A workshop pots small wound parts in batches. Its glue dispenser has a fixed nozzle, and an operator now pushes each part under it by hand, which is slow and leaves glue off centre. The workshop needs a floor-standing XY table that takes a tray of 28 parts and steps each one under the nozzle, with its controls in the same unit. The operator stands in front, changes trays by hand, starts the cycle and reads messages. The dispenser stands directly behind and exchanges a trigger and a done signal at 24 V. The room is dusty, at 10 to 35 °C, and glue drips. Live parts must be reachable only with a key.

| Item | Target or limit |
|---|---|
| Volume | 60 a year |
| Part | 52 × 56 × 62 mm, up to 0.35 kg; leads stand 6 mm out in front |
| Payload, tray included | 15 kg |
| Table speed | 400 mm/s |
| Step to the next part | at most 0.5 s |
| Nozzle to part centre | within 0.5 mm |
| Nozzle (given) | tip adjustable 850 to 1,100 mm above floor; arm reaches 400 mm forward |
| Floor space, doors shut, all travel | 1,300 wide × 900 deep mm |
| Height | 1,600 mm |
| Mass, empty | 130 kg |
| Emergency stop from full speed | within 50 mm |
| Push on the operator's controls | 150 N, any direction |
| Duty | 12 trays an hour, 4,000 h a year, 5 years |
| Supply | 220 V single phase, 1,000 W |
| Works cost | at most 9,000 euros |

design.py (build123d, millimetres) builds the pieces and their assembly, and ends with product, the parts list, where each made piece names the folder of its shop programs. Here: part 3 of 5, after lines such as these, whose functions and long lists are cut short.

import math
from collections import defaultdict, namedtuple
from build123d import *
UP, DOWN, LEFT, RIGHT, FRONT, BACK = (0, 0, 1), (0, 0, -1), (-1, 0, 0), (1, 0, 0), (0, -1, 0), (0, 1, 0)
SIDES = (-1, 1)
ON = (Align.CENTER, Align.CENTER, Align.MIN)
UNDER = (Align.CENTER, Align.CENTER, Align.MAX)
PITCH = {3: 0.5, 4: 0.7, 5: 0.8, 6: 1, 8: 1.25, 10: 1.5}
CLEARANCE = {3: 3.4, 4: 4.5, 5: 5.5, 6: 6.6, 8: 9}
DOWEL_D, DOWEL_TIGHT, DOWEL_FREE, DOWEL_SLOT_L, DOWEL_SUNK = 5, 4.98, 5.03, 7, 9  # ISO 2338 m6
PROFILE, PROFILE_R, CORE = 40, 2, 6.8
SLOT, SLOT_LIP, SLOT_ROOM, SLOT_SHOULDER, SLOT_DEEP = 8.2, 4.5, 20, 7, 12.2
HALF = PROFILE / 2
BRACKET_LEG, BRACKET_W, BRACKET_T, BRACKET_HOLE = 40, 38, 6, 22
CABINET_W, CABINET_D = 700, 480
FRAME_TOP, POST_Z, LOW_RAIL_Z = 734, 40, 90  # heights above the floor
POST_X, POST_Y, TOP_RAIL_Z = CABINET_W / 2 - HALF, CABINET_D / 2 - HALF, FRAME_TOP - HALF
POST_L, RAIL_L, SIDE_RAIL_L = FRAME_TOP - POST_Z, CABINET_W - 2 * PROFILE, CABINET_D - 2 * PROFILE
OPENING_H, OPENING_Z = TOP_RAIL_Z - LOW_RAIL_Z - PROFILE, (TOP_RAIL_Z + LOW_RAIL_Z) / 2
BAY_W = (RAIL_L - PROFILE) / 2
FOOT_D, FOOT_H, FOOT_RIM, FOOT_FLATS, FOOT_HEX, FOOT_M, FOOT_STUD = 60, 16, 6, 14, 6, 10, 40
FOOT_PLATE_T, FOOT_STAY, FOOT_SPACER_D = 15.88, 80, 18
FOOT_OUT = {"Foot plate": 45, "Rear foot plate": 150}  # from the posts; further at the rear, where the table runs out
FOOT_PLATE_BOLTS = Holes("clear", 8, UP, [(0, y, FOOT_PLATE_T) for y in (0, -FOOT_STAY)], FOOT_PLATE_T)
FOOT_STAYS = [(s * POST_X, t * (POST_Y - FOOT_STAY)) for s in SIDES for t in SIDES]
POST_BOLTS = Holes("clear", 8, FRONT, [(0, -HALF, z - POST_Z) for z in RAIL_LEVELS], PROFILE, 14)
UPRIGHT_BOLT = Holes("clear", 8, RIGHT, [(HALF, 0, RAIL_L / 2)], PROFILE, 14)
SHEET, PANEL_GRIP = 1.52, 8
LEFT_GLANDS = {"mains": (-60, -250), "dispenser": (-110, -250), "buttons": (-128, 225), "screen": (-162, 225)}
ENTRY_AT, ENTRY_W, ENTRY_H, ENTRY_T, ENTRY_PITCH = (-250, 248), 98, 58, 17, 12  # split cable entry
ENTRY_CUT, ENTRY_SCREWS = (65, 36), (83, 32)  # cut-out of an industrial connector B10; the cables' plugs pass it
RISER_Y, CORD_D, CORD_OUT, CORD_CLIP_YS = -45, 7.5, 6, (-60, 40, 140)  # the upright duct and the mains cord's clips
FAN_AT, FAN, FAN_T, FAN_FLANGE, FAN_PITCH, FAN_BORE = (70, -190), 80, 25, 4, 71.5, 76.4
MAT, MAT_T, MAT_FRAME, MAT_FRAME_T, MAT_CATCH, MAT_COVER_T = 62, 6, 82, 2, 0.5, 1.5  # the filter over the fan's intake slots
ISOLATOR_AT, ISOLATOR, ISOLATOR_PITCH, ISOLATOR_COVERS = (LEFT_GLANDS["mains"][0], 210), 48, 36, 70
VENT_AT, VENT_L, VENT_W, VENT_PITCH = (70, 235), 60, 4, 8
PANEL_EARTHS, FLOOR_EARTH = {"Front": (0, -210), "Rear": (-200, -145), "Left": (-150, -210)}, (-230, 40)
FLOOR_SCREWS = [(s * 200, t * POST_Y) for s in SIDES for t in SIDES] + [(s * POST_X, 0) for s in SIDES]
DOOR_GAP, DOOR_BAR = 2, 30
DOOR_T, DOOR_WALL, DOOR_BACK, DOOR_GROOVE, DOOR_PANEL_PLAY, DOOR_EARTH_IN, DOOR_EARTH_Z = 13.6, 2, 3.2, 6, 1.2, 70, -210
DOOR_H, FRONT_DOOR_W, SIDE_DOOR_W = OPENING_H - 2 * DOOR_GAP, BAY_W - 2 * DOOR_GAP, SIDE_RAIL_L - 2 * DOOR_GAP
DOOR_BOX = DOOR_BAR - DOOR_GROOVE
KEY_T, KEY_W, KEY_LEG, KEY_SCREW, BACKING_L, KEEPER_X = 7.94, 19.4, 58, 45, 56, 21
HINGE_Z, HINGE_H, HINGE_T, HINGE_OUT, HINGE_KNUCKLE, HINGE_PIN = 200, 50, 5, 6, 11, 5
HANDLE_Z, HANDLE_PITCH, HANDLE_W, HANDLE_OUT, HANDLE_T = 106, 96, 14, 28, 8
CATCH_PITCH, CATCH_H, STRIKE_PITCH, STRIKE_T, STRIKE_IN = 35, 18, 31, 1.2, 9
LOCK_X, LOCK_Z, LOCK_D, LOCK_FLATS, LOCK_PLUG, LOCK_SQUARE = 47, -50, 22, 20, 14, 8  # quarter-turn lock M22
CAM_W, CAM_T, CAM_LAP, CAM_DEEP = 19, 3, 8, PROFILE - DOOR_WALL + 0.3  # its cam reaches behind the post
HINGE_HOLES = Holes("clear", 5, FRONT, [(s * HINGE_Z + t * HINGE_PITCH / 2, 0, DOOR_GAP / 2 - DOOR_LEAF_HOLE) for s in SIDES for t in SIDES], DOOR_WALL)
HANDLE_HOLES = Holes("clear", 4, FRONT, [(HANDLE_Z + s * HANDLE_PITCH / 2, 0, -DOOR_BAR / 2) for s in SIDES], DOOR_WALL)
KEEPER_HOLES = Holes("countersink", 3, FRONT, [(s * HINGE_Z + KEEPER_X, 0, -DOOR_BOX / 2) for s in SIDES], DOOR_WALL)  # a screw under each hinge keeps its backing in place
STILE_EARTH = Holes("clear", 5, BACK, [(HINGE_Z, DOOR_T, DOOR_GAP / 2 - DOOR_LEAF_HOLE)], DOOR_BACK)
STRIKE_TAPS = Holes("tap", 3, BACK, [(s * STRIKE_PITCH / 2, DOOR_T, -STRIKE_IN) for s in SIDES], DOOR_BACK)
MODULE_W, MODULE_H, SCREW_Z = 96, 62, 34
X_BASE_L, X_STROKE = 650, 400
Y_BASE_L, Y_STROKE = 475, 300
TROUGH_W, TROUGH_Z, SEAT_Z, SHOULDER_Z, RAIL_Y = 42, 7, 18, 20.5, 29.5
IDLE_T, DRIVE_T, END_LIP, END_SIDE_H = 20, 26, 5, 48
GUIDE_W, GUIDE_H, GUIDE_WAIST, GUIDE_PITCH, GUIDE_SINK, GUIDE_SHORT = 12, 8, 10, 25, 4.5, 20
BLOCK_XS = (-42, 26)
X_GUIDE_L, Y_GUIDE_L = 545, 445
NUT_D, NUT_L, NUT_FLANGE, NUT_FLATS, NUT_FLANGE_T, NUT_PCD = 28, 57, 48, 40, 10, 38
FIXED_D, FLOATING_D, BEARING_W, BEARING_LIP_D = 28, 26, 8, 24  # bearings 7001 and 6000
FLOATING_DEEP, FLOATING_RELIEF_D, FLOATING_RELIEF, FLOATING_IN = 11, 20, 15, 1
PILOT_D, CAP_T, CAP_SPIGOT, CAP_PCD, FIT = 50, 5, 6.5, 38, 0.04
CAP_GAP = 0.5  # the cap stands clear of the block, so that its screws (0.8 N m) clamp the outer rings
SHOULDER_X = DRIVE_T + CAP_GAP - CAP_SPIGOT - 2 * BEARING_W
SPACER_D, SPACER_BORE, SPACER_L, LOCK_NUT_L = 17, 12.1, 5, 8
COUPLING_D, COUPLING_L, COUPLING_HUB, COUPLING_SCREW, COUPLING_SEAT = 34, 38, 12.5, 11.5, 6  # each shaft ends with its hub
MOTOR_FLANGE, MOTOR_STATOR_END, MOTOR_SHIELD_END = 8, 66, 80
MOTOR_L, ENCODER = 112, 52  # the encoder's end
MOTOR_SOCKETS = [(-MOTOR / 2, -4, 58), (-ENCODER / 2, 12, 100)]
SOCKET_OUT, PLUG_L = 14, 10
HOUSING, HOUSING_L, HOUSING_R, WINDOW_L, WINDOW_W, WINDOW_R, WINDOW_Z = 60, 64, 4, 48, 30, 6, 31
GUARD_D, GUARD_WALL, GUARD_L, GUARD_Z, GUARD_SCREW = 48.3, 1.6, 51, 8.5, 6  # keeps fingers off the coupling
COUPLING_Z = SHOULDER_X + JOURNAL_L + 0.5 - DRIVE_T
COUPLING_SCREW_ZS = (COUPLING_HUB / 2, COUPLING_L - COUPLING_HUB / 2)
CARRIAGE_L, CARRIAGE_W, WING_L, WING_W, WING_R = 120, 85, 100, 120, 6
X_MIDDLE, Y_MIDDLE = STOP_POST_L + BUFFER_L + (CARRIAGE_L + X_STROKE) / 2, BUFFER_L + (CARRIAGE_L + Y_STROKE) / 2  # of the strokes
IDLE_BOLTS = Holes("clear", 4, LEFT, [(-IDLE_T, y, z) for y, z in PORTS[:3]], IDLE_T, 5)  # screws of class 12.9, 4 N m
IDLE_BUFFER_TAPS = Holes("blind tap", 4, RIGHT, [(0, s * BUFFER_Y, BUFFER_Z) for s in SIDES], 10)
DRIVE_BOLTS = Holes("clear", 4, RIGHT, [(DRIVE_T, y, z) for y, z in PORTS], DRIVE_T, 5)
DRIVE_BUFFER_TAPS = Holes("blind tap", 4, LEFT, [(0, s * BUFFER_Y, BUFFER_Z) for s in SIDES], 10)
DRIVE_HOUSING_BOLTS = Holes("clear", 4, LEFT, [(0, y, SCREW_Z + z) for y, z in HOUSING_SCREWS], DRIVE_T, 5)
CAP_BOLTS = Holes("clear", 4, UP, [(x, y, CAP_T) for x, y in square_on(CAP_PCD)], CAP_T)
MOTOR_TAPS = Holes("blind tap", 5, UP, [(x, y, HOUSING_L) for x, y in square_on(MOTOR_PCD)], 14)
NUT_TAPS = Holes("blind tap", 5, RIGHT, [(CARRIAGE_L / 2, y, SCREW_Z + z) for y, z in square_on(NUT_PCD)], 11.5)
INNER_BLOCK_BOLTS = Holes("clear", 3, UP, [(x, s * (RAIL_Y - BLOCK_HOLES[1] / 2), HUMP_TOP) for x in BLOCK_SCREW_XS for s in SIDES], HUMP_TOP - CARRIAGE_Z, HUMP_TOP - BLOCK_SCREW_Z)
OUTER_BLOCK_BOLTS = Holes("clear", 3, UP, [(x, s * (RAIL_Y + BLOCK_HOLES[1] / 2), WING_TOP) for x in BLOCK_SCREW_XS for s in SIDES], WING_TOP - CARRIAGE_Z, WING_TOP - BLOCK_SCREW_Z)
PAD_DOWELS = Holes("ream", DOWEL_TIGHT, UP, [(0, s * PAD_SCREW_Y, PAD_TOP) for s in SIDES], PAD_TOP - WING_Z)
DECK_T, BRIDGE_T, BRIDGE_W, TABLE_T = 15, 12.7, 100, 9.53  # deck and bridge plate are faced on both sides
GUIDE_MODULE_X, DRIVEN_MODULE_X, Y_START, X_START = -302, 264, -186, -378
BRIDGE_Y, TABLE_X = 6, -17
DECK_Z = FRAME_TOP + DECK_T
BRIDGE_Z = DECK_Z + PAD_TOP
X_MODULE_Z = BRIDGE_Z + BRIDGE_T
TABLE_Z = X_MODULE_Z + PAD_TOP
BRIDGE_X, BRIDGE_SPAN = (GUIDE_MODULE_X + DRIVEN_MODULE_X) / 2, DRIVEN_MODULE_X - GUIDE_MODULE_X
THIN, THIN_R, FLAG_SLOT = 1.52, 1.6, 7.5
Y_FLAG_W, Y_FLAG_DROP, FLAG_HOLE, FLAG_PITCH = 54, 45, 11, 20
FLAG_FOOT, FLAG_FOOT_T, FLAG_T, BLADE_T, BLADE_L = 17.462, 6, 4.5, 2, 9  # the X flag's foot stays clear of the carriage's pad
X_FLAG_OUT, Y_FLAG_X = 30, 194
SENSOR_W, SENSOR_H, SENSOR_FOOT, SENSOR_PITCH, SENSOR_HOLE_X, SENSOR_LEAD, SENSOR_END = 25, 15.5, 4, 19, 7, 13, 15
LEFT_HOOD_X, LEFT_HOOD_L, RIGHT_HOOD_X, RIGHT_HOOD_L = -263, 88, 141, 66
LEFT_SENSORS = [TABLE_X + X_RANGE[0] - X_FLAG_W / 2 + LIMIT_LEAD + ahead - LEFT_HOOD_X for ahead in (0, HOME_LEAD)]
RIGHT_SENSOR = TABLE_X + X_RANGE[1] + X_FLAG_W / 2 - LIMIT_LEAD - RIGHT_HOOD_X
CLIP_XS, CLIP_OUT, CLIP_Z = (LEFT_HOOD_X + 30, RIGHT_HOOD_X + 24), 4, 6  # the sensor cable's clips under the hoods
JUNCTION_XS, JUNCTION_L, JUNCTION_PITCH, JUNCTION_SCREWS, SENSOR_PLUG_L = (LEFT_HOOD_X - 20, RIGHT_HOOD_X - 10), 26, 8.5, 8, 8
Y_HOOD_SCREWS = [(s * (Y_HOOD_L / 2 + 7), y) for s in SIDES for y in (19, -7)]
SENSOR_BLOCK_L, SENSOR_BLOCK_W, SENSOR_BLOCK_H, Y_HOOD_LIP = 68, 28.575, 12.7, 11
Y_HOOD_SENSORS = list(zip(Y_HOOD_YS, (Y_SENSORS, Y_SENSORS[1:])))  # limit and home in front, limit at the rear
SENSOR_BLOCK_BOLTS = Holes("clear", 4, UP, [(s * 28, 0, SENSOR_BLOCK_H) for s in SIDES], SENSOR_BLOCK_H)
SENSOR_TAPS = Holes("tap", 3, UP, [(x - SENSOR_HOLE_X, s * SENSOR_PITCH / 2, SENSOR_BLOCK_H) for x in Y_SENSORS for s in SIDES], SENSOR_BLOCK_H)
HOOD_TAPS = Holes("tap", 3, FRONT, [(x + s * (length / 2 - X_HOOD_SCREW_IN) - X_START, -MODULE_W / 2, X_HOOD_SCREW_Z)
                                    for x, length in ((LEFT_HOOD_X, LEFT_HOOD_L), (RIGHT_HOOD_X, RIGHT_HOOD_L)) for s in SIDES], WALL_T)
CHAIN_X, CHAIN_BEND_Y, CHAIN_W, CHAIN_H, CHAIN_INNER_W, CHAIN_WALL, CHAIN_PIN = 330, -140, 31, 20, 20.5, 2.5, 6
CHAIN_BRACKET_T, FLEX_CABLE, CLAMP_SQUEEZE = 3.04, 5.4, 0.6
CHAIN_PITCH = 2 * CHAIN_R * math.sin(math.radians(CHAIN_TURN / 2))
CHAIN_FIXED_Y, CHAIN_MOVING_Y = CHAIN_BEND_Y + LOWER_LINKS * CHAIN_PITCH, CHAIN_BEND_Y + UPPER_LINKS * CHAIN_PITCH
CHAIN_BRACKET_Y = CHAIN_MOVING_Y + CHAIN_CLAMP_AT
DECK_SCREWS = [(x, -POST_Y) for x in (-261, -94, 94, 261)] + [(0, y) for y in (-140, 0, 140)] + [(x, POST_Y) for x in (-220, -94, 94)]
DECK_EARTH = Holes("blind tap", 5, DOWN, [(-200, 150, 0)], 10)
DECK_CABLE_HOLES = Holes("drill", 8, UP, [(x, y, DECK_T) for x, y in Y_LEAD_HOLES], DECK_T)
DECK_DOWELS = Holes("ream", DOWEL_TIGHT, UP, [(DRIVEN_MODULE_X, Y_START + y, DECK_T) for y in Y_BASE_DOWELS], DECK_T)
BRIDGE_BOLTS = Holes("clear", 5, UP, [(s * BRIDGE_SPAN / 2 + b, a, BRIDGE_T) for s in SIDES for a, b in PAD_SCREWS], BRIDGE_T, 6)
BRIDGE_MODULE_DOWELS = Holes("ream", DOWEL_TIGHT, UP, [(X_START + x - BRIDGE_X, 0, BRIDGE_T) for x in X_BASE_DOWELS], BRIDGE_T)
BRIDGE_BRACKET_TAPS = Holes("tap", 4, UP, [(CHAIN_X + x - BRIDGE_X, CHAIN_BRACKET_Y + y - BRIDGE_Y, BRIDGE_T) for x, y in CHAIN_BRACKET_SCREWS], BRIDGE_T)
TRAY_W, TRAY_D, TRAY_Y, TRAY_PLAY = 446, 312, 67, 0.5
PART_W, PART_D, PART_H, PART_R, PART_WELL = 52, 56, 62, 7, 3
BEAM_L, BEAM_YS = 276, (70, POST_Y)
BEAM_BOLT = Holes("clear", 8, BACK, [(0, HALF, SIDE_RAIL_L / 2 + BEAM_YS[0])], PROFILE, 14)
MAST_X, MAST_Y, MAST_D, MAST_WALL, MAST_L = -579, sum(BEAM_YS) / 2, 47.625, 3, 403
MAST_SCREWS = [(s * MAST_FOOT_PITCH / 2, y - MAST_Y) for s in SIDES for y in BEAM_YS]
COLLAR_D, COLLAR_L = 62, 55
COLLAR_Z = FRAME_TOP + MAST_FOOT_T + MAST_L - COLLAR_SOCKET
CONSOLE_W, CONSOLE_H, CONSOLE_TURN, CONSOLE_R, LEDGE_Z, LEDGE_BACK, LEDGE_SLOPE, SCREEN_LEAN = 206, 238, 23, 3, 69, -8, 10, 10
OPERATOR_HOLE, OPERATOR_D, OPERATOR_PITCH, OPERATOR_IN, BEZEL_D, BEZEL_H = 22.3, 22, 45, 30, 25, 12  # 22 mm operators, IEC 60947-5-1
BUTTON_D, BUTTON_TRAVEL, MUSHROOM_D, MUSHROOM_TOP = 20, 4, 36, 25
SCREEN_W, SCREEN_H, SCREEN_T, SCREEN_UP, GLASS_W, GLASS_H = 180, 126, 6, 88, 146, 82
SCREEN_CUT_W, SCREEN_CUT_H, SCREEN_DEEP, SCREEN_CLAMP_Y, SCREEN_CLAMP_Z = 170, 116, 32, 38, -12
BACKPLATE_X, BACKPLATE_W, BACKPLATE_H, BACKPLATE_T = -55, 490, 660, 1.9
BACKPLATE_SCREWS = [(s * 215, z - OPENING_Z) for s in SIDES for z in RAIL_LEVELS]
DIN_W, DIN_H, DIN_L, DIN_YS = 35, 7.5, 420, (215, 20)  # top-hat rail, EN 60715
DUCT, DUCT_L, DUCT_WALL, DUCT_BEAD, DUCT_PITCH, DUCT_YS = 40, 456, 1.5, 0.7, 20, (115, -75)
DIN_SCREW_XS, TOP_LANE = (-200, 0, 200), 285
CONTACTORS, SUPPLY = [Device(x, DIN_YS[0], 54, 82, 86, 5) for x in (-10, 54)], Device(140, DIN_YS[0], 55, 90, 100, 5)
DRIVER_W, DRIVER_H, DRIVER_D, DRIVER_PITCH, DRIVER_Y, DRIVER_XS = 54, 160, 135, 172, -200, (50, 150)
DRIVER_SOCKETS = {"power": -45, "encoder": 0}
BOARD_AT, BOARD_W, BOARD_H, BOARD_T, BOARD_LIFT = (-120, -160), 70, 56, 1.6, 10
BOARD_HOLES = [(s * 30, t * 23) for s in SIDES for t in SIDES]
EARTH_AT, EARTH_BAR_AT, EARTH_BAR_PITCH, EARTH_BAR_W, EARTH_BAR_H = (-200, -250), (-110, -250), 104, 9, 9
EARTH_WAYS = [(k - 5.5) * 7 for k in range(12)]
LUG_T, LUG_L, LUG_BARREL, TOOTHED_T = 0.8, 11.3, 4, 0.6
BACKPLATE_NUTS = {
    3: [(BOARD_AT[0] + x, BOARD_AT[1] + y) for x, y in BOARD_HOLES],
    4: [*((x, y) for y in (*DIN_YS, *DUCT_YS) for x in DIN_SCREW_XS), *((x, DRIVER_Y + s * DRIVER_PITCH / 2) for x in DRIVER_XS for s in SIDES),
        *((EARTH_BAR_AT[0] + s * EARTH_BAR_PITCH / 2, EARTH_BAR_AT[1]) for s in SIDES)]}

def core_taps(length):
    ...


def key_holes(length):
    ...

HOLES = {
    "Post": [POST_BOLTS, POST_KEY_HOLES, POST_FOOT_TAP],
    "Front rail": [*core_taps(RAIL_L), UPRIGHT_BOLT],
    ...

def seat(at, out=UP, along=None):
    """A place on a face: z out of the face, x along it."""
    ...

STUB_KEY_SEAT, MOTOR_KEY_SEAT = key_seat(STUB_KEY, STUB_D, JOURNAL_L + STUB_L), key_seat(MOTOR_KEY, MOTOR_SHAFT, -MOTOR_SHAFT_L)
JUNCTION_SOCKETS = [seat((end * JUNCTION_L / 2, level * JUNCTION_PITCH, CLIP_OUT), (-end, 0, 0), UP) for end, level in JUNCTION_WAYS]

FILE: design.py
def make_filter_cover():
    inside = MAT_FRAME + 2 * MAT_CATCH
    with BuildPart() as cover:
        Box(inside + 2 * MAT_COVER_T, inside + 2 * MAT_COVER_T, MAT_T + MAT_COVER_T, align=ON)
        Box(MAT_FRAME, MAT_FRAME, MAT_T, align=ON, mode=Mode.SUBTRACT)
        with Locations((0, 0, MAT_FRAME_T / 2)):  # leaves the catch below
            Box(inside, inside, MAT_T - MAT_FRAME_T / 2, align=ON, mode=Mode.SUBTRACT)
        with GridLocations(VENT_PITCH, 0, 8, 1):
            Box(VENT_PITCH - 2, VENT_L, 4 * MAT_T, mode=Mode.SUBTRACT)
    return cover.part


def make_isolator_plate():
    with BuildPart() as plate:
        with BuildSketch():
            RectangleRounded(ISOLATOR, ISOLATOR, 3)
            Circle(3.05, mode=Mode.SUBTRACT)
            with GridLocations(ISOLATOR_PITCH, ISOLATOR_PITCH, 2, 2):
                Circle(CLEARANCE[4] / 2, mode=Mode.SUBTRACT)
        extrude(amount=5)
    return plate.part


def make_isolator_knob():
    with BuildPart() as knob:
        Cylinder(3, 14)
        with Locations((0, 0, 5)):
            Cylinder(14.5, 4, align=ON)
        with BuildSketch(Plane.XY.offset(9)):
            SlotOverall(34, 8)
        extrude(amount=16)
        with Locations(seat((8, 0, 17), BACK)):  # for a padlock
            Hole(3.5)
    return knob.part


def make_isolator_switch():
    with BuildPart() as switch:
        with BuildSketch():
            RectangleRounded(ISOLATOR - 3, ISOLATOR - 3, 3)
        extrude(amount=30)
        Box(ISOLATOR - 18, ISOLATOR_COVERS, 28, align=ON)  # terminal covers
        Hole(3.05, 8)
        with GridLocations(ISOLATOR_PITCH, ISOLATOR_PITCH, 2, 2):
            Hole(2, 12)
    return switch.part


def make_din_rail():
    with BuildPart() as rail:
        with BuildSketch(Plane.YZ):
            half = [(13.5, 0), (13.5, DIN_H - 1), (DIN_W / 2, DIN_H - 1), (DIN_W / 2, DIN_H), (12.5, DIN_H), (12.5, 1)]
            Polygon(*half, *[(-y, z) for y, z in reversed(half)], align=None)
        extrude(amount=DIN_L / 2, both=True)
        with Locations(*[(x, 0) for x in DIN_SCREW_XS]):
            Hole(CLEARANCE[4] / 2)
    return rail.part


def make_din_device(device):
    """A case that snaps on the rail, with a raised front between two rows of screw terminals."""
    shoulder = device.d - 14
    with BuildPart() as case:
        Box(device.w, device.h, shoulder, align=ON)
        Box(device.w, device.h - 32, device.d, align=ON)
        with Locations((0, 0, device.d)):
            Box(device.w - 8, 10, 2, mode=Mode.SUBTRACT)
        with Locations((0, 0, shoulder)), GridLocations(device.w / device.poles, device.h - 16, device.poles, 2):
            Hole(1.8, 4)
        with BuildSketch(Plane.YZ):  # catches
            edge = DIN_W / 2
            Polygon((edge, 0), (edge, -1), (edge - 0.6, -1), (edge, -4), (edge + 1.2, -4), (edge + 1.2, 0), align=None)
            mirror(about=Plane.YZ)
        extrude(amount=device.w / 2, both=True)
    return case.part


def make_wire_duct():
    with BuildPart() as duct:
        Box(DUCT_L, DUCT, DUCT, align=ON)
        with Locations((0, 0, DUCT)):  # bead for the lid
            Box(DUCT_L, DUCT + 2 * DUCT_BEAD, 2, align=UNDER)
        with Locations((0, 0, DUCT_WALL)):
            Box(DUCT_L, DUCT - 2 * DUCT_WALL, DUCT, align=ON, mode=Mode.SUBTRACT)
        with Locations((0, 0, 7)), GridLocations(DUCT_PITCH, 0, DUCT_L // DUCT_PITCH + 1, 1):
            Box(8, 2 * DUCT, DUCT, align=ON, mode=Mode.SUBTRACT)
        with Locations(*[(x, 0) for x in DIN_SCREW_XS]):
            Hole(CLEARANCE[4] / 2)
    return duct.part


def make_duct_lid():
    edge = DUCT / 2 + DUCT_BEAD
    half = [(edge, 0), (edge, -2), (edge - DUCT_BEAD, -2), (edge, -4), (edge + 1, -4), (edge + 1, DUCT_WALL)]
    with BuildPart() as lid:
        with BuildSketch(Plane.YZ):
            Polygon(*half, *[(-y, z) for y, z in reversed(half)], align=None)
        extrude(amount=DUCT_L / 2, both=True)
    return lid.part


def make_servo_driver():
    with BuildPart() as driver:
        Box(DRIVER_W, DRIVER_H, DRIVER_D, align=ON)
        with Locations(*[(-DRIVER_W / 2, 0, z) for z in range(45, 125, 10)]):  # fins of the heat sink
            Box(20, DRIVER_H, 6, mode=Mode.SUBTRACT)
        Box(DRIVER_W, DRIVER_PITCH + 12, 3, align=ON)
        with GridLocations(0, DRIVER_PITCH, 1, 2):
            Hole(CLEARANCE[4] / 2)
        with Locations(*[(0, y, DRIVER_D) for y in DRIVER_SOCKETS.values()]):  # plugged sockets
            Box(16, 32, 20, align=ON)
        with Locations((0, 58, DRIVER_D)):  # display
            Box(36, 16, 2, mode=Mode.SUBTRACT)
    return driver.part


def make_earth_terminal():
    with BuildPart() as terminal:
        with BuildSketch():
            Circle(4.75)
            Rectangle(7.1, 3.4, align=(Align.MIN, Align.CENTER))
            Circle(2.65, mode=Mode.SUBTRACT)
        extrude(amount=LUG_T)
        with BuildSketch(Plane.YZ.offset(LUG_L)), Locations((0, LUG_BARREL / 2 + 0.1)):
            Circle(LUG_BARREL / 2)
            Circle(LUG_BARREL / 2 - LUG_T, mode=Mode.SUBTRACT)
        extrude(amount=-4.8)
    return terminal.part


def make_earth_bar():
    with BuildPart() as bar:
        Box(EARTH_BAR_PITCH + 10, EARTH_BAR_W, EARTH_BAR_H, align=ON)
        with GridLocations(EARTH_BAR_PITCH, 0, 2, 1):
            Hole(CLEARANCE[4] / 2)
        with Locations(*[seat((x, 0, EARTH_BAR_H / 2), BACK) for x in EARTH_WAYS]):
            Hole(2.2)
        with Locations(*[(x, 0, EARTH_BAR_H) for x in EARTH_WAYS]):  # clamping screws
            Cylinder(2.75, 3, align=ON)
    return bar.part


def make_touch_screen():
    with BuildPart() as screen:
        with BuildSketch():
            RectangleRounded(SCREEN_W, SCREEN_H, 6)
        extrude(amount=SCREEN_T)
        chamfer(screen.edges().group_by(Axis.Z)[-1], 3)
        Box(SCREEN_CUT_W - 1, SCREEN_CUT_H - 1, SCREEN_DEEP, align=UNDER)
        with Locations((0, 4, SCREEN_T)):
            Box(GLASS_W, GLASS_H, 1.5, align=UNDER, mode=Mode.SUBTRACT)
        with Locations((0, 0, SCREEN_CLAMP_Z)), GridLocations(SCREEN_CUT_W - 1, 2 * SCREEN_CLAMP_Y, 2, 2):  # pockets for the clamps
            Box(6, 10, 6, mode=Mode.SUBTRACT)
        with Locations((0, -40, -SCREEN_DEEP)):  # plug for supply and serial line
            Box(32, 20, 14, align=UNDER)
    return screen.part


def make_screen_glass():
    with BuildPart() as glass:
        with Locations((0, 4, SCREEN_T - 1.5)):
            Box(GLASS_W, GLASS_H, 1, align=ON)
    return glass.part


def make_screen_clamp():
    with BuildPart() as clamp:
        with Locations((0, -2, 0)):
            Box(10, 12, 6)
        Hole(2)
    return clamp.part


def make_operator_barrel():
    with BuildPart() as barrel:
        Cylinder(BEZEL_D / 2, BEZEL_H, align=ON)
        chamfer(barrel.edges().sort_by(Axis.Z)[-1], 1)
        Cylinder(OPERATOR_D / 2, 18, align=UNDER)
        with Locations((0, 0, BEZEL_H)):
            Hole(BUTTON_D / 2 + 0.1, BEZEL_H - 2)
    return barrel.part


def make_button_cap():
    with BuildPart() as cap:
        with Locations((0, 0, 2 + BUTTON_TRAVEL)):
            Cylinder(BUTTON_D / 2, BEZEL_H - BUTTON_TRAVEL, align=ON)
        fillet(cap.edges().sort_by(Axis.Z)[-1], 1)
    return cap.part


def make_mushroom_head():
    with BuildPart() as head:
        with Locations((0, 0, BEZEL_H + BUTTON_TRAVEL)):
            Cylinder(MUSHROOM_D / 2, MUSHROOM_TOP - BEZEL_H - BUTTON_TRAVEL, align=ON)
        fillet(head.edges().sort_by(Axis.Z)[-1], 5)
        fillet(head.edges().sort_by(Axis.Z)[0], 2)
        with Locations((0, 0, 2 + BUTTON_TRAVEL)):
            Cylinder(BUTTON_D / 2, BEZEL_H, align=ON)
    return head.part


def make_buzzer_lamp():
    with BuildPart() as lamp:
        Cylinder(13.5, 16, align=ON)
        fillet(lamp.edges().sort_by(Axis.Z)[-1], 3)
        with Locations((0, 0, 16)):
            Hole(3, 1)
        Cylinder(OPERATOR_D / 2, 36, align=UNDER)
    return lamp.part


def make_contact_block():
    with BuildPart() as block:
        with BuildSketch(Plane.XY.offset(-12)):
            RectangleRounded(30, 38, 2)
        extrude(amount=-10)
        with Locations((0, 0, -22)), GridLocations(10, 0, 2, 1):
            Box(9.6, 38, 25, align=UNDER)
        Hole(OPERATOR_D / 2, 18)
    return block.part


# ---------------------------------------------------------------- The parts to be potted

def make_workpiece_case():
    with BuildPart() as case:
        with BuildSketch():
            RectangleRounded(PART_W, PART_D, PART_R)
        extrude(amount=PART_H)
        with BuildSketch(Plane.XY.offset(PART_H)):
            RectangleRounded(PART_W - 4, PART_D - 4, PART_R - 2)
        extrude(amount=-PART_WELL, mode=Mode.SUBTRACT)
    return case.part


def bobbin_outline():
    with BuildSketch() as outline:
        Circle(12)
        with PolarLocations(13.5, 6):
            Circle(6.5)
        Rectangle(7, PART_D / 2 - 3, align=(Align.CENTER, Align.MAX))
    return outline.sketch


def make_workpiece_bobbin():
    with BuildPart() as bobbin:
        with BuildSketch(Plane.XY.offset(PART_H - PART_WELL)):
            add(bobbin_outline())
            Circle(3, mode=Mode.SUBTRACT)
        extrude(amount=PART_WELL + 2)
    return bobbin.part


def make_workpiece_winding():
    with BuildPart() as winding:
        with BuildSketch(Plane.XY.offset(PART_H - PART_WELL)):
            Circle(21)
            add(bobbin_outline(), mode=Mode.SUBTRACT)
        extrude(amount=PART_WELL / 2)
    return winding.part


def make_workpiece_lead(x):
    edge = -PART_D / 2
    with BuildPart() as lead:
        with BuildLine(Plane.YZ.offset(x)):
            FilletPolyline((edge + 8, PART_H - PART_WELL), (edge + 8, PART_H + 4), (edge - 4, PART_H + 4), (edge - 4, PART_H - 35), radius=5)
        with BuildSketch(Plane.XY.offset(PART_H - PART_WELL)), Locations((x, edge + 8)):
            Circle(1.8)
        sweep()
    return lead.part


# ---------------------------------------------------------------- Where each copy goes, in the order of assembly

PLACES, BODIES, JOINS, SCREWS, STRIP_STEPS, LUGS, MEMBERS = defaultdict(list), defaultdict(list, frame=[]), [], {}, [], {}, {}
FLIP, BLACK = Rot(180, 0, 0), "blackened steel"


def point(place, at=(0, 0, 0)):
    return [round(v, 3) for v in (place * Pos(at)).position]


def heading(place, way=UP):
    return [round(v, 6) for v in (place * Pos(way)).position - place.position]


def last(piece):
    return f"{piece}-{len(PLACES[piece])}"


def lay(piece, place, body):
    PLACES[piece].append(place)
    BODIES[body].append(last(piece))
    return last(piece)


def fit(piece, places, body="frame", way=UP, travel=40, join=None, then=()):
    """Lays out copies, and gives the steps that bring each in from its own direction, way; then: further moves on the way out."""
    steps = defaultdict(list)
    for place in places:
        steps[tuple(heading(place, way))].append(lay(piece, place, body))
        if join:
            JOINS.append([last(piece), *join])
    if then:
        return [{"put": names, "path": [[v * travel for v in side], *then]} for side, names in steps.items()]
    return [{"put": names, "from": list(side), "travel": travel} for side, names in steps.items()]


def fit_unit(bodies, place, way=UP, travel=40):
    """The parts of one bought unit come in together."""
    return [{"put": [lay(piece, place, body) for piece, body in bodies.items()], "from": heading(place, way), "travel": travel}]


def screws(kind, size, length, places, body="frame", travel=None, then=(), finish="zinc steel"):
    piece, grade = f"{kind} screw M{size}x{length}", " 12.9" if finish == BLACK else ""
    SCREWS[piece] = {"bought": f"{dict(Cap='ISO4762', Button='ISO7380', Countersunk='ISO10642')[kind]} M{size}x{length}{grade}", "finish": finish}
    return fit(piece, places, body, travel=travel or length + 2, then=then)


def pin_screws(size, length, places, body="frame", head="button"):
    """For all that opens the cabinet from outside; their key is kept with the doors' keys."""
    piece = f"Pin screw M{size}x{length}"
    SCREWS[piece] = {"bought": f"{head}-head screw M{size} x {length}, pin-in-hex, steel", "material": "mild steel", "finish": "zinc steel",
                     "threads": [{"male": True, "d": size, "pitch": PITCH[size], "from": [0, 0, 0], "to": [0, 0, -length]}]}
    return fit(piece, places, body, travel=length + 2)


def mouths(place, holes, lift=0):
    return [place * seat(at, holes.out) * Pos(0, 0, lift - holes.sink) for at in holes.points]


def grid(place, dx, dy, z=0):
    return [place * Pos(x, y, z) for x in sorted({-dx / 2, dx / 2}) for y in sorted({-dy / 2, dy / 2})]


def group(name, steps, side=UP, travel=100):
    return [{"group": name, "steps": steps}, {"put": [f"@{name}"], "from": list(side), "travel": travel}]


def dowels(piece, place, holes, body="frame"):
    return fit("Dowel pin", mouths(place, holes, -DOWEL_SUNK), body, join=(last(piece), "press"))


def stud_lug(name, at, body="frame", then=()):
    """An earth wire's ring terminal on a stud, under a toothed washer and a nut; the wire leaves along x."""
    LUGS[name] = at
    stack = (("Earth terminal", 0), ("Lock washer", LUG_T), ("Nut M5", LUG_T + TOOTHED_T))
    return [step for piece, z in stack for step in fit(piece, raised([at], z), body, then=then)]


def screwed_lugs(names, at, length, body="frame"):
    """A terminal for each wire under one screw, a quarter turn apart; the toothed washer lies below them and bites through the anodising."""
    steps = fit("Lock washer", [at], body)
    for k, name in enumerate(names):
        LUGS[name] = at * Pos(0, 0, TOOTHED_T + k * LUG_T) * Rot(0, 0, 90 * k)
        steps += fit("Earth terminal", [LUGS[name]], body)
    return steps + screws("Button", 5, length, raised([at], TOOTHED_T + len(names) * LUG_T), body)


def earthed_panel(piece, place, at, body="frame"):
    """A coated panel with a bare stud on its inside."""
    stud = place * seat((*at, -SHEET), DOWN, FRONT)
    return fit(piece, [place], body) + fit("Earth stud", [stud], body, join=(last(piece), "weld")) + stud_lug(piece, stud * Pos(0, 0, 1), body)


FRONT_PANEL = seat(((BAY_W + PROFILE) / 2, -POST_Y - SLOT / 2, OPENING_Z), FRONT, RIGHT)
REAR_PANEL = seat((0, POST_Y + SLOT / 2, OPENING_Z), BACK, LEFT)
LEFT_PANEL = seat((-POST_X - SLOT / 2, 0, OPENING_Z), LEFT, FRONT)
BACKPLATE = seat((BACKPLATE_X, POST_Y - HALF - BACKPLATE_T, OPENING_Z), FRONT, RIGHT)
GLANDS = {name: LEFT_PANEL * Pos(*at) for name, at in LEFT_GLANDS.items()}
ENTRY, RISER = REAR_PANEL * Pos(*ENTRY_AT), REAR_PANEL * seat((ENTRY_AT[0], RISER_Y, -SHEET), DOWN, BACK)
DOORS = {"front door": (Pos(DOOR_GAP - RAIL_L / 2, -CABINET_D / 2, OPENING_Z), FRONT_DOOR_W),
         "side door": (Pos(CABINET_W / 2, DOOR_GAP - SIDE_RAIL_L / 2, OPENING_Z) * Rot(0, 0, 90), SIDE_DOOR_W)}
CATCH = seat((-DOOR_GAP, HALF, 0), RIGHT, UP)
BRACKETS = [seat((HALF, -SIDE_RAIL_L / 2, TOP_RAIL_Z), BACK, RIGHT), seat((HALF, SIDE_RAIL_L / 2, TOP_RAIL_Z), FRONT, RIGHT),
            seat((-CABINET_W / 2, BEAM_YS[0] + HALF, TOP_RAIL_Z), BACK, LEFT), seat((-CABINET_W / 2, BEAM_YS[1] - HALF, TOP_RAIL_Z), FRONT, LEFT),
            seat((-CABINET_W / 2, BEAM_YS[1], TOP_RAIL_Z - HALF), DOWN, LEFT)]
DECK = Pos(0, 0, FRAME_TOP)
GUIDE_MODULE, DRIVEN_MODULE = (Pos(x, Y_START, DECK_Z) * Rot(0, 0, 90) for x in (GUIDE_MODULE_X, DRIVEN_MODULE_X))
BRIDGE, X_MODULE, TABLE = Pos(BRIDGE_X, BRIDGE_Y, BRIDGE_Z), Pos(X_START, BRIDGE_Y, X_MODULE_Z), Pos(TABLE_X, BRIDGE_Y, TABLE_Z)
TRAY = TABLE * Pos(0, TRAY_Y, TABLE_T)
JUNCTIONS = [seat((x, BRIDGE_Y - MODULE_W / 2, X_MODULE_Z + CLIP_Z), FRONT, RIGHT) for x in JUNCTION_XS]
MAST = Pos(MAST_X, MAST_Y, FRAME_TOP)

COLLAR = Pos(MAST_X, MAST_Y, COLLAR_Z) * Rot(0, 0, CONSOLE_TURN)
CONSOLE = COLLAR * Pos(0, 0, COLLAR_L)
MAINS_PLUG, DISPENSER_PLUG = Pos(-560, 300, 12), seat((-410, 420, 7.5), FRONT)

# Where screws enter the frame's slots
DECK_SEATS = [seat((x, y, FRAME_TOP), UP, RIGHT if x else BACK) for x, y in DECK_SCREWS]
FLOOR_SEATS = [seat((x, y, LOW_RAIL_Z - HALF), DOWN, RIGHT if y else BACK) for x, y in FLOOR_SCREWS]
BACKPLATE_SEATS = [BACKPLATE * Pos(x, y, -BACKPLATE_T) for x, y in BACKPLATE_SCREWS]
HINGE_SEATS = {name: [door * seat((width + DOOR_GAP + HALF, 0, at[0]), FRONT, UP) for at in HINGE_HOLES.points] for name, (door, width) in DOORS.items()}
BRACKET_SEATS = [at * leg for at in BRACKETS for leg in (Pos(BRACKET_HOLE, 0, 0), seat((0, 0, BRACKET_HOLE), RIGHT, UP))]
MAST_SEATS = [MAST * Pos(*at) for at in MAST_SCREWS]
STAY_SEATS = [seat((x, y, LOW_RAIL_Z - HALF), DOWN, BACK) for x, y in FOOT_STAYS]
SLOT_NUTS = {"Hammer nut M6": DECK_SEATS + FLOOR_SEATS + BACKPLATE_SEATS,
             "Hammer nut M5": [at for seats in HINGE_SEATS.values() for at in seats],
             "Hammer nut M4": [at for door, _ in DOORS.values() for at in grid(door * CATCH, CATCH_PITCH, 0)],
             "Slot nut M8": BRACKET_SEATS + MAST_SEATS + STAY_SEATS}


def raised(seats, z):
    return [at * Pos(0, 0, z) for at in seats]


def lies_in(name, at):
    """Whether a place is within that length of profile."""
    place, length = MEMBERS[name]
    p = (place.inverse() * at).position
    return max(abs(p.X), abs(p.Y)) < HALF and 0 < p.Z < length


def member(piece, place, length, side, travel, strips=(), slot_screws=False):
    """A length of profile that gets its nuts and slot screws on the bench, and its cover strips later: piece, the way it faces, where it starts."""
    steps = fit(piece, [place])
    name = last(piece)
    MEMBERS[name] = place, length
    nuts = [lay(nut, at, "frame") for nut, seats in SLOT_NUTS.items() for at in raised(seats, -SLOT_LIP) if lies_in(name, at)]
    if nuts:
        steps.append({"put": nuts, "from": heading(place), "travel": length})
    for strip, out, start in strips:
        STRIP_STEPS.extend(fit(strip, [seat(Vector(point(place, (0, 0, start))) + Vector(out) * HALF, out, heading(place))], travel=10, join=(name, "snap"), then=[(0, 0, 100)]))
    if slot_screws:
        steps += screws("Button", 8, 20, [at for taps in core_taps(length) for at in mouths(place, taps, SLOT_LIP)])
    return group(name.lower(), steps, side, travel)


def panel(wall, place):
    return earthed_panel(f"{wall} panel", place, PANEL_EARTHS[wall])


def gaskets(wall, place, then=()):
    """A wall slides in loose; these strips then wedge it against the outer lips of its slots."""
    steps = []
    for piece, half, ways in (("Upright gasket", GASKETS[f"{wall} gasket"] / 2, (LEFT, RIGHT)), (f"{wall} gasket", OPENING_H / 2, (FRONT, BACK))):
        for way in map(Vector, ways):
            at = place * seat(way * half - (0, 0, SHEET), -way, way.cross(Vector(DOWN)))
            bar = next(name for name in MEMBERS if lies_in(name, at * Pos(0, 0, -SLOT_LIP)))
            steps += fit(piece, [at], travel=10, join=(bar, "snap"), then=[heading(place, (0, 0, -36)), *then])
    return steps


def rear_wall():
    """With the duct that takes the axes' cables up, and the entry that grips them."""
    steps = panel("Rear", REAR_PANEL) + fit("Cable entry", [ENTRY]) + fit("Cable entry", [ENTRY * Rot(0, 0, 180)])
    steps += pin_screws(4, 25, grid(ENTRY, *ENTRY_SCREWS, ENTRY_T)) + fit("Nut M4", grid(ENTRY * FLIP, *ENTRY_SCREWS, SHEET))
    feet = [RISER * Pos(along, 0, 0) for along in DIN_SCREW_XS]
    steps += fit("Clinch nut M4", [at * FLIP for at in raised(feet, -SHEET)], join=("Rear panel-1", "press"))
    steps += fit("Wire duct", [RISER]) + screws("Button", 4, 6, raised(feet, DUCT_WALL))
    return steps + fit("Duct lid", raised([RISER], DUCT), join=(last("Wire duct"), "snap"))


def feet():
    steps = []
    for s in SIDES:
        for t, (piece, out) in zip(SIDES, FOOT_OUT.items()):
            at = Pos(s * POST_X, t * POST_Y, POST_Z - FOOT_PLATE_T) * Rot(0, 0, 90 - 90 * t)
            post, stay = mouths(at, FOOT_PLATE_BOLTS, -FOOT_PLATE_T)
            steps += fit("Foot spacer", raised([stay], FOOT_PLATE_T), way=DOWN) + fit(piece, [at], way=DOWN)
            steps += screws("Cap", 8, 35, [post * FLIP]) + screws("Cap", 8, 55, [stay * FLIP])
            steps += fit_unit({"Foot stud": "frame", "Foot base": "frame"}, Pos(s * POST_X, t * (POST_Y + out), FOOT_H) * Rot(0, 0, 90 - 90 * s), DOWN, 50)
            steps += fit("Thin nut M10", [at * Pos(0, out, FOOT_PLATE_T)], travel=20)
    return steps


def post_place(s, t):
    return Pos(s * POST_X, t * POST_Y, POST_Z) * Rot(0, 0, 180 if t > 0 else 0)


def long_rail(piece, t, z):
    side = UP if z == TOP_RAIL_Z else DOWN
    return member(piece, seat((-RAIL_L / 2, t * POST_Y, z), RIGHT, side), RAIL_L, side, 100, [("Long strip", (0, t, 0), 0)], slot_screws=True)


def cabinet():
    rear = member("Post", post_place(-1, 1), POST_L, UP, 50, [("Post strip", BACK, 0)])
    rear += long_rail("Rear rail", 1, LOW_RAIL_Z) + long_rail("Rear rail", 1, TOP_RAIL_Z)
    rear += group("rear wall", rear_wall(), RIGHT, CABINET_W)
    rear += member("Post", post_place(1, 1), POST_L, UP, FRAME_TOP, [("Post strip", BACK, 0)]) + gaskets("Rear", REAR_PANEL)

    front = member("Post", post_place(-1, -1), POST_L, UP, 50, [("Post strip", FRONT, 0), ("Post strip", LEFT, 0)])
    front += long_rail("Front rail", -1, LOW_RAIL_Z)
    strips = [("Short strip", FRONT, 0), ("Upright strip", FRONT, (OPENING_H - STRIPS["Upright strip"]) / 2), ("Short strip", FRONT, OPENING_H - STRIPS["Short strip"])]
    front += member("Upright", Pos(0, -POST_Y, LOW_RAIL_Z + HALF), OPENING_H, UP, 50, strips) + long_rail("Front rail", -1, TOP_RAIL_Z)
    front += screws("Cap", 8, 45, [at for rail in PLACES["Front rail"] for at in mouths(rail, UPRIGHT_BOLT)])
    front += group("front wall", panel("Front", FRONT_PANEL), RIGHT, CABINET_W / 2)
    front += member("Post", post_place(1, -1), POST_L, UP, FRAME_TOP, [("Post strip", FRONT, 0), ("Post strip", RIGHT, 0)]) + gaskets("Front", FRONT_PANEL)

    fan, isolator = LEFT_PANEL * Pos(*FAN_AT), LEFT_PANEL * Pos(*ISOLATOR_AT)
    left = panel("Left", LEFT_PANEL) + fit("Cable gland", GLANDS.values()) + fit("Gland nut", [at * FLIP for at in raised(GLANDS.values(), -SHEET)])
    left += fit("Cord clip", [LEFT_PANEL * seat((ISOLATOR_AT[0], y, -SHEET), DOWN, BACK) for y in CORD_CLIP_YS], join=("Left panel-1", "glue"))
    left += fit_unit({"Fan frame": "frame", "Fan rotor": "fan"}, fan * Pos(0, 0, -SHEET) * FLIP) + fit("Filter frame", [fan]) + screws("Button", 4, 12, grid(fan, FAN_PITCH, FAN_PITCH, MAT_FRAME_T))
    for at in grid(fan, FAN_PITCH, FAN_PITCH, -SHEET - FAN_FLANGE):
        left += fit("Nut M4", [at * FLIP], travel=8, then=[[round(v, 3) for v in at.position - fan.position], heading(fan, (0, 0, -40))])
    left += fit("Filter mat", [fan], join=("Filter frame-1", "press")) + fit("Filter cover", [fan], join=("Filter frame-1", "snap"))
    left += fit("Isolator switch", [isolator * Pos(0, 0, -SHEET) * FLIP]) + fit_unit({"Isolator plate": "frame", "Isolator knob": "isolator"}, isolator)
    left += pin_screws(4, 16, grid(isolator, ISOLATOR_PITCH, ISOLATOR_PITCH, 5))

    steps = group("rear frame", rear) + group("controls", controls(), FRONT, 200) + screws("Button", 6, 12, raised(BACKPLATE_SEATS, BACKPLATE_T))
    for s, z in ((-1, LOW_RAIL_Z), (1, LOW_RAIL_Z), (1, TOP_RAIL_Z)):
        steps += member("Side rail", seat((s * POST_X, -SIDE_RAIL_L / 2, z), BACK, UP), SIDE_RAIL_L, FRONT, 50, [("Side strip", (s, 0, 0), 0)])
    rail = seat((-POST_X, -SIDE_RAIL_L / 2, TOP_RAIL_Z), BACK, UP)
    steps += member("Outrigger rail", rail, SIDE_RAIL_L, FRONT, 50)
    steps += pin_screws(8, 45, [at for s in SIDES for at in mouths(post_place(s, 1), POST_BOLTS)], head="cap")
    steps += group("left wall", left, FRONT, CABINET_D) + group("front frame", front, FRONT)
    steps += pin_screws(8, 45, [at for s in SIDES for at in mouths(post_place(s, -1), POST_BOLTS)], head="cap") + gaskets("Left", LEFT_PANEL, [(0, 0, FRAME_TOP)])
    steps += member("Side rail", seat((0, -SIDE_RAIL_L / 2, TOP_RAIL_Z), BACK, UP), SIDE_RAIL_L, UP, 60)
    for y, out in zip(BEAM_YS, (FRONT, BACK)):
        beam = seat((-CABINET_W / 2, y, TOP_RAIL_Z), LEFT, UP)
        steps += member("Outrigger beam", beam, BEAM_L, LEFT, 50, [("Beam strip", out, 0), ("Short beam strip", UP, 0), ("Short beam strip", (0, -out[1], 0), BRACKET_LEG)])
        steps += fit("End cap", [beam * Pos(0, 0, BEAM_L)], join=(last("Outrigger beam"), "press"))
    steps += screws("Cap", 8, 45, mouths(rail, BEAM_BOLT), travel=70, then=[(0, 0, 100)]) + fit("Corner bracket", BRACKETS[:4], way=RIGHT, travel=2, then=[(0, 0, 100)])
    steps += screws("Cap", 8, 16, raised(BRACKET_SEATS[:8], BRACKET_T), travel=45, then=[(0, 0, 100)])
    steps += fit("Corner bracket", BRACKETS[4:], way=RIGHT) + screws("Cap", 8, 16, raised(BRACKET_SEATS[8:], BRACKET_T)) + STRIP_STEPS
    earth = seat((*FLOOR_EARTH, LOW_RAIL_Z - HALF), UP, BACK)
    floor = fit("Floor panel", [Pos(0, 0, LOW_RAIL_Z - HALF)]) + screws("Button", 5, 10, [earth * Pos(0, 0, -SHEET) * FLIP]) + stud_lug("Floor panel", earth)
    steps += group("floor", floor, DOWN, 60) + pin_screws(6, 12, raised(FLOOR_SEATS, SHEET)) + feet()
    deck = fit("Deck", [DECK]) + fit("Deck grommet", [at * FLIP for at in mouths(DECK, DECK_CABLE_HOLES, -DECK_T)], join=("Deck-1", "press"))
    deck += screwed_lugs(["Deck"], DECK * seat(DECK_EARTH.points[0], DOWN, LEFT), 10) + dowels("Deck", DECK, DECK_DOWELS)
    return steps + group("deck", deck) + pin_screws(6, 25, raised(DECK_SEATS, DECK_T))


def controls():
    steps = fit("Backplate", [BACKPLATE])
    for size, points in BACKPLATE_NUTS.items():
        steps += fit(f"Clinch nut M{size}", [BACKPLATE * Pos(x, y, -BACKPLATE_T) * FLIP for x, y in points], join=("Backplate-1", "press"))
    steps += fit("DIN rail", [BACKPLATE * Pos(0, y) for y in DIN_YS]) + fit("Wire duct", [BACKPLATE * Pos(0, y) for y in DUCT_YS])
    steps += screws("Button", 4, 6, [BACKPLATE * Pos(x, y, z) for ys, z in ((DIN_YS, 1), (DUCT_YS, DUCT_WALL)) for y in ys for x in DIN_SCREW_XS])
    for piece, device in (*DEVICES.items(), ("Contactor", CONTACTORS[1])):
        steps += fit(piece, [BACKPLATE * Pos(device.x, device.y, DIN_H)], join=(f"DIN rail-{DIN_YS.index(device.y) + 1}", "snap"))
    drivers = [BACKPLATE * Pos(x, DRIVER_Y) for x in DRIVER_XS]
    steps += fit("Servo driver", drivers) + screws("Button", 4, 8, [at for driver in drivers for at in grid(driver, 0, DRIVER_PITCH, 3)])
    board, earth = BACKPLATE * Pos(*BOARD_AT), BACKPLATE * Pos(*EARTH_AT)
    feet = [board * Pos(*at) for at in BOARD_HOLES]
    steps += fit("Board standoff", feet) + fit("Interface board", raised([board], BOARD_LIFT)) + screws("Button", 3, 8, raised(feet, BOARD_LIFT + BOARD_T))
    steps += screws("Cap", 5, 16, [earth * Pos(0, 0, -BACKPLATE_T) * FLIP])
    steps += stud_lug("Cord", earth * Rot(0, 0, -90)) + stud_lug("Backplate", earth * Pos(0, 0, LUG_T + TOOTHED_T + 4.7) * Rot(0, 0, 90))
    bar = BACKPLATE * Pos(*EARTH_BAR_AT)
    steps += fit("Earth bar", [bar]) + screws("Button", 4, 14, grid(bar, EARTH_BAR_PITCH, 0, EARTH_BAR_H))
    for y in DUCT_YS:
        steps += fit("Duct lid", [BACKPLATE * Pos(0, y, DUCT)], join=(f"Wire duct-{len(PLACES['Duct lid']) + 1}", "snap"))
    return steps


def door(name):
    at, width = DOORS[name]
    piece = name.capitalize()
    lock, hinged = at * Rot(0, -90, 0), at * Pos(width, 0, 0) * Rot(0, 90, 0)

    def keyed_rail(turn):
        rail = at * Pos(width / 2, 0, 0) * Rot(0, turn, 0) * Pos(0, 0, DOOR_H / 2)
        depth = DOOR_T - DOOR_BACK - KEY_T
        return (fit(f"{piece} rail", [rail], name) + fit("Corner key", [rail * seat((-width / 2, depth, 0), BACK, RIGHT)], name, LEFT, 70)
                + fit("Corner key", [rail * seat((width / 2, depth, 0), BACK, DOWN)], name, FRONT, 70) + screws("Button", 4, 10, mouths(rail, key_holes(width)), name))

    stile = fit("Hinge stile", [hinged], name)
    for s in SIDES:
        stile += fit("Hinge backing", [hinged * seat((s * HINGE_Z, DOOR_WALL, -DOOR_BOX / 2), BACK, RIGHT)], name, (s, 0, 0), 130)
    stile += screws("Countersunk", 3, 8, mouths(hinged, KEEPER_HOLES), name)
    leaf = keyed_rail(180) + fit("Lock stile", [lock], name, RIGHT, 70) + group(f"{name} stile", stile, UP, 70)
    sheet = earthed_panel(f"{piece} panel", at * seat((width / 2, DOOR_WALL, 0), FRONT, RIGHT), (width / 2 - DOOR_EARTH_IN, DOOR_EARTH_Z), name)
    leaf += group(f"{name} panel", sheet, UP, DOOR_H) + group(f"{name} head", keyed_rail(0))
    leaf += screws("Button", 4, 10, mouths(lock, key_holes(DOOR_H)) + mouths(hinged, key_holes(DOOR_H)), name)
    leaf += fit("Door handle", [at * seat((DOOR_BAR / 2, 0, HANDLE_Z), FRONT, UP)], name) + screws("Button", 4, 10, [hole * FLIP for hole in mouths(lock, HANDLE_HOLES, -DOOR_WALL)], name, 30)
    leaf += fit("Catch strike", [lock * seat((0, DOOR_T, -STRIKE_IN), BACK, RIGHT)], name) + screws("Button", 3, 5, mouths(lock, STRIKE_TAPS, STRIKE_T), name)
    for s in SIDES:
        leaf += fit_unit({"Hinge frame leaf": "frame", "Hinge door leaf": name}, at * Pos(width + DOOR_GAP / 2, -HINGE_OUT, s * HINGE_Z), FRONT)
    leaf += pin_screws(5, 14, mouths(hinged, HINGE_HOLES, HINGE_T), name) + screwed_lugs([name, f"{name} link"], hinged * seat(STILE_EARTH.points[0], BACK, RIGHT), 12, name)
    keyhole, cam = at * seat((LOCK_X, DOOR_WALL, LOCK_Z), FRONT, RIGHT), f"{name} lock"
    leaf += fit_unit({"Door lock": name, "Lock insert": cam}, keyhole, travel=50) + fit("Door lock nut", [keyhole * Pos(0, 0, -SHEET) * FLIP], name, travel=50)
    leaf += fit("Lock cam", [keyhole], cam, DOWN) + screws("Button", 6, 12, [keyhole * Pos(0, 0, -CAM_DEEP - CAM_T) * FLIP], cam)
    steps = fit("Magnetic catch", [at * CATCH]) + screws("Button", 4, 12, grid(at * CATCH, CATCH_PITCH, 0, 3))
    built, hung = group(name, leaf, heading(at, FRONT))
    hung["turn"] = {"at": point(at), "axis": UP, "angle": -20}  # the cam goes behind the post first
    return steps + [built, hung] + pin_screws(5, 16, raised(HINGE_SEATS[name], HINGE_T))


def on_screw(at, x):
    """A place on a module's screw axis, z toward the motor and y up."""
    return at * seat((x, 0, SCREW_Z), RIGHT, BACK)


def motor_place(at, length):
    return on_screw(at, length + DRIVE_T + HOUSING_L)


def plug_place(motor, socket):
    x, y, z = MOTOR_SOCKETS[socket]
    return motor * Pos(x + 5 - SOCKET_OUT, y, z - 6)


def buffers(places, body, post=None):
    steps = fit(post, places, body, travel=12) if post else []
    return steps + fit("Buffer", raised(places, STOP_POSTS.get(post, 0)), body, travel=12)


def drive(axis, at, length, centre, fixed, moving):
    """Bearings, screw, coupling, motor and carriage, built up on the drive block."""
    turning, block = f"{axis.lower()} screw", at * Pos(length, 0, 0)
    shoulder, cap, motor = on_screw(at, length + SHOULDER_X), on_screw(at, length + DRIVE_T), motor_place(at, length)
    coupling, carriage, tail = cap * Pos(0, 0, COUPLING_Z), at * Pos(centre, 0, 0), on_screw(at, -FLOATING_IN - BEARING_W)
    steps = fit("Drive block", [block], fixed)
    for k in range(2):
        steps += fit_unit({"Fixed bearing outer ring": fixed, "Fixed bearing inner ring": turning}, shoulder * Pos(0, 0, k * BEARING_W))
    steps += [{"put": [lay(f"{axis} ball screw", shoulder, turning), lay("Ball nut", on_screw(at, centre + CARRIAGE_L / 2), moving)], "from": heading(at, LEFT), "travel": 80}]
    steps += fit("Bearing spacer", raised([shoulder], 2 * BEARING_W), turning) + fit("Lock nut", raised([shoulder], 2 * BEARING_W + SPACER_L), turning)
    steps += fit("Bearing cap", raised([cap], CAP_GAP), fixed) + screws("Button", 4, 12, mouths(cap, CAP_BOLTS, CAP_GAP), fixed)
    steps += fit("Stub key", [shoulder * STUB_KEY_SEAT], turning, travel=5)
    steps += fit("Coupling", [coupling], turning, join=(last(f"{axis} ball screw"), "clamp"))
    steps += screws("Cap", 4, 16, [coupling * seat((COUPLING_SCREW, COUPLING_SEAT, z), BACK) for z in COUPLING_SCREW_ZS], turning)  # tightened last, through the guard
    guard = cap * Pos(0, (PILOT_D - GUARD_D) / 2, GUARD_Z)
    housing = fit("Motor housing", [cap], fixed) + fit("Coupling guard", [guard], fixed, travel=70)
    housing += fit("Set screw", [guard * seat((0, -GUARD_D / 2 - GUARD_SCREW, WINDOW_Z - GUARD_Z), FRONT)], fixed, travel=12)
    steps += group(f"{axis} housing", housing, heading(cap), 70) + screws("Cap", 4, 30, mouths(block, DRIVE_HOUSING_BOLTS), fixed)
    servo = fit_unit({"Motor flange": fixed, "Motor stator": fixed, "Motor end shield": fixed, "Motor encoder": fixed, "Motor rotor": turning}, motor)
    steps += group(f"{axis} servo", servo + fit("Motor key", [motor * MOTOR_KEY_SEAT], turning, travel=10), heading(motor), 40)
    steps += screws("Cap", 5, 20, mouths(cap, MOTOR_TAPS, MOTOR_FLANGE), fixed, MOTOR_L + 20)
    for k, case in enumerate(("Motor stator", "Motor encoder")):
        steps += fit("Motor plug", [plug_place(motor, k)], fixed, DOWN, 8, (last(case), "snap"))
    steps += fit("Carriage", [carriage], moving, LEFT, length) + screws("Button", 5, 20, mouths(carriage, NUT_TAPS, NUT_FLANGE_T), moving)
    steps += fit_unit({"Floating bearing outer ring": fixed, "Floating bearing inner ring": turning}, tail, DOWN)
    steps += fit("Circlip", raised([tail], -1), turning, DOWN, 10, (last(f"{axis} ball screw"), "snap"))
    JOINS.append([last("Coupling"), last("Motor rotor"), "clamp"])
    return steps + buffers(mouths(block, DRIVE_BUFFER_TAPS), fixed, "Long stop post" if axis == "X" else "Short stop post")


def module(name, axis, at, fixed, moving, driven=True):
    """Built on the bench, and set down open."""
    length, middle, guide, centre = (X_BASE_L, X_MIDDLE, X_GUIDE_L, TABLE_X - X_START) if axis == "X" else (Y_BASE_L, Y_MIDDLE, Y_GUIDE_L, BRIDGE_Y - Y_START)
    carriage = at * Pos(centre, 0, 0)
    steps = fit(f"{axis} base", [at], fixed) + fit(f"{axis} guide rail", grid(at * Pos(middle, 0, SEAT_Z), 0, 2 * RAIL_Y), fixed)
    steps += screws("Cap", 3, 10, mouths(at, HOLES[f"{axis} base"][0], GUIDE_H - GUIDE_SINK), fixed)
    steps += fit("Guide block", [carriage * Pos(x, s * RAIL_Y, SEAT_Z) for x in BLOCK_XS for s in SIDES], moving, RIGHT, guide)
    if driven:
        steps += group(f"{name} drive", drive(axis, at, length, centre, fixed, moving)) + screws("Cap", 4, 30, mouths(at * Pos(length, 0, 0), DRIVE_BOLTS), fixed)
        idle = fit("Idle block", [at], fixed) + buffers(mouths(at, IDLE_BUFFER_TAPS), fixed, "Stop post" if axis == "X" else None)
        steps += group(f"{name} idle end", idle, heading(at, LEFT))
    else:
        steps += fit("Carriage", [carriage], moving, travel=60) + fit("Idle block", [at], fixed, LEFT)
    steps += screws("Cap", 4, 25, mouths(at, IDLE_BOLTS), fixed, finish=BLACK)
    steps += screws("Cap", 3, 20, mouths(carriage, INNER_BLOCK_BOLTS) + mouths(carriage, OUTER_BLOCK_BOLTS), moving)
    return group(name, steps + (dowels("Carriage", carriage, PAD_DOWELS, moving) if driven else []))


def bolt_down(axis, at, body="frame"):
    return screws("Cap", 6, 16, mouths(at, HOLES[f"{axis} base"][1]), body)


def cover_screws(axis, at, body="frame"):
    return screws("Button", 3, 8, mouths(at, HOLES[f"{axis} cover"][0]), body)


def driven_module(name, axis, at, fixed, moving):
    """It stands on two dowels, which set the direction of its axis."""
    return module(name, axis, at, fixed, moving) + bolt_down(axis, at, fixed) + fit(f"{axis} cover", [at], fixed) + cover_screws(axis, at, fixed)


def align_guiding_module():
    """The bridge, run from end to end, draws the loose module parallel; only then is it screwed down, and its cover slid in from the rear."""
    rear = GUIDE_MODULE * Pos(Y_BASE_L, 0, 0) * Rot(0, 0, 180)
    steps = bolt_down("Y", GUIDE_MODULE) + fit("Y cover", [GUIDE_MODULE], way=RIGHT, travel=Y_BASE_L + 2 * IDLE_T)
    return steps + fit("Idle block", [rear], way=LEFT) + screws("Cap", 4, 25, mouths(rear, IDLE_BOLTS), finish=BLACK) + cover_screws("Y", GUIDE_MODULE)


def hang_flag(piece, at, body):
    return fit(piece, [at], body, DOWN) + screws("Button", 4, 12, grid(at * Pos(0, FLAG_HOLE, -FLAG_FOOT_T) * FLIP, FLAG_PITCH, 0), body)


def y_sensors():
    steps = []
    for y, sensors in Y_HOOD_SENSORS:
        at = Pos(Y_FLAG_X, y, DECK_Z) * Rot(0, 0, 90)
        steps += fit("Sensor block", [at]) + fit("Slot sensor", [at * Pos(x, 0, SENSOR_BLOCK_H) * Rot(0, 0, 180) for x in sensors])
        steps += screws("Cap", 3, 10, mouths(at, SENSOR_TAPS, SENSOR_FOOT)[-2 * len(sensors):])
        steps += screws("Cap", 4, 25, mouths(at, SENSOR_BLOCK_BOLTS), finish=BLACK) + fit("Y hood", [at]) + screws("Button", 3, 8, [at * Pos(a, b, THIN) for a, b in Y_HOOD_SCREWS])
    return steps


def bridge():
    bracket = Pos(CHAIN_X, CHAIN_BRACKET_Y, X_MODULE_Z)
    slab = fit("Bridge plate", [BRIDGE], "bridge") + hang_flag("Y flag", Pos(Y_FLAG_X, BRIDGE_Y, BRIDGE_Z) * Rot(0, 0, 90), "bridge")
    slab += dowels("Bridge plate", BRIDGE, BRIDGE_MODULE_DOWELS, "bridge")
    steps = group("bridge plate", slab) + screws("Cap", 5, 20, mouths(BRIDGE, BRIDGE_BOLTS), "bridge") + align_guiding_module()
    steps += fit("Chain bracket", [bracket], "bridge") + screws("Button", 4, 12, mouths(BRIDGE, BRIDGE_BRACKET_TAPS, CHAIN_BRACKET_T), "bridge")
    steps += driven_module("x module", "X", X_MODULE, "bridge", "table")
    for at, ways in zip(JUNCTIONS, ((0, 1, 2), (0, 1, 3))):
        steps += fit("Sensor junction", [at], "bridge") + screws("Cap", 3, 16, grid(at, JUNCTION_SCREWS, 0, 2 * CLIP_OUT), "bridge")
        steps += fit("Sensor plug", [at * JUNCTION_SOCKETS[k] for k in ways], "bridge", DOWN, 6, (last("Sensor junction"), "snap"), [(0, -40, 0)])
    steps += fit("Cable clip", [seat((x, BRIDGE_Y - MODULE_W / 2, X_MODULE_Z + CLIP_Z), FRONT, RIGHT) for x in CLIP_XS], "bridge", travel=15, join=("X base-1", "glue"))
    taps = mouths(X_MODULE, HOOD_TAPS, THIN)
    for piece, x, sensors, holes in (("Left hood", LEFT_HOOD_X, LEFT_SENSORS, taps[:2]), ("Right hood", RIGHT_HOOD_X, [RIGHT_SENSOR], taps[2:])):
        at = Pos(x, BRIDGE_Y - MODULE_W / 2, X_MODULE_Z)
        places = [at * Pos(along, -X_FLAG_OUT, THIN) for along in sensors]
        hood = fit(piece, [at], "bridge") + fit("Slot sensor", places, "bridge", BACK, 50)
        feet = [foot for sensor in places for foot in grid(sensor * Pos(SENSOR_HOLE_X, 0, 0), 0, SENSOR_PITCH)]
        hood += screws("Button", 3, 10, raised(feet, SENSOR_FOOT), "bridge", 13, [(0, 60, 0)])
        hood += fit("Nut M3", [foot * FLIP for foot in raised(feet, -THIN)], "bridge")
        steps += group(piece.lower(), hood, FRONT, 30) + screws("Button", 3, 5, holes, "bridge")
    return steps


def chain_pins(bends):
    """The pins of the chain, from the fixed end on: y, z, and the heading of the link that starts there."""
    y, z, turn, pins = CHAIN_FIXED_Y, DECK_Z + CHAIN_H / 2, 0, []
    for bend in (*bends, 0):
        turn += bend
        pins.append((y, z, turn))
        y, z = y - CHAIN_PITCH * math.cos(math.radians(turn)), z + CHAIN_PITCH * math.sin(math.radians(turn))
    return pins
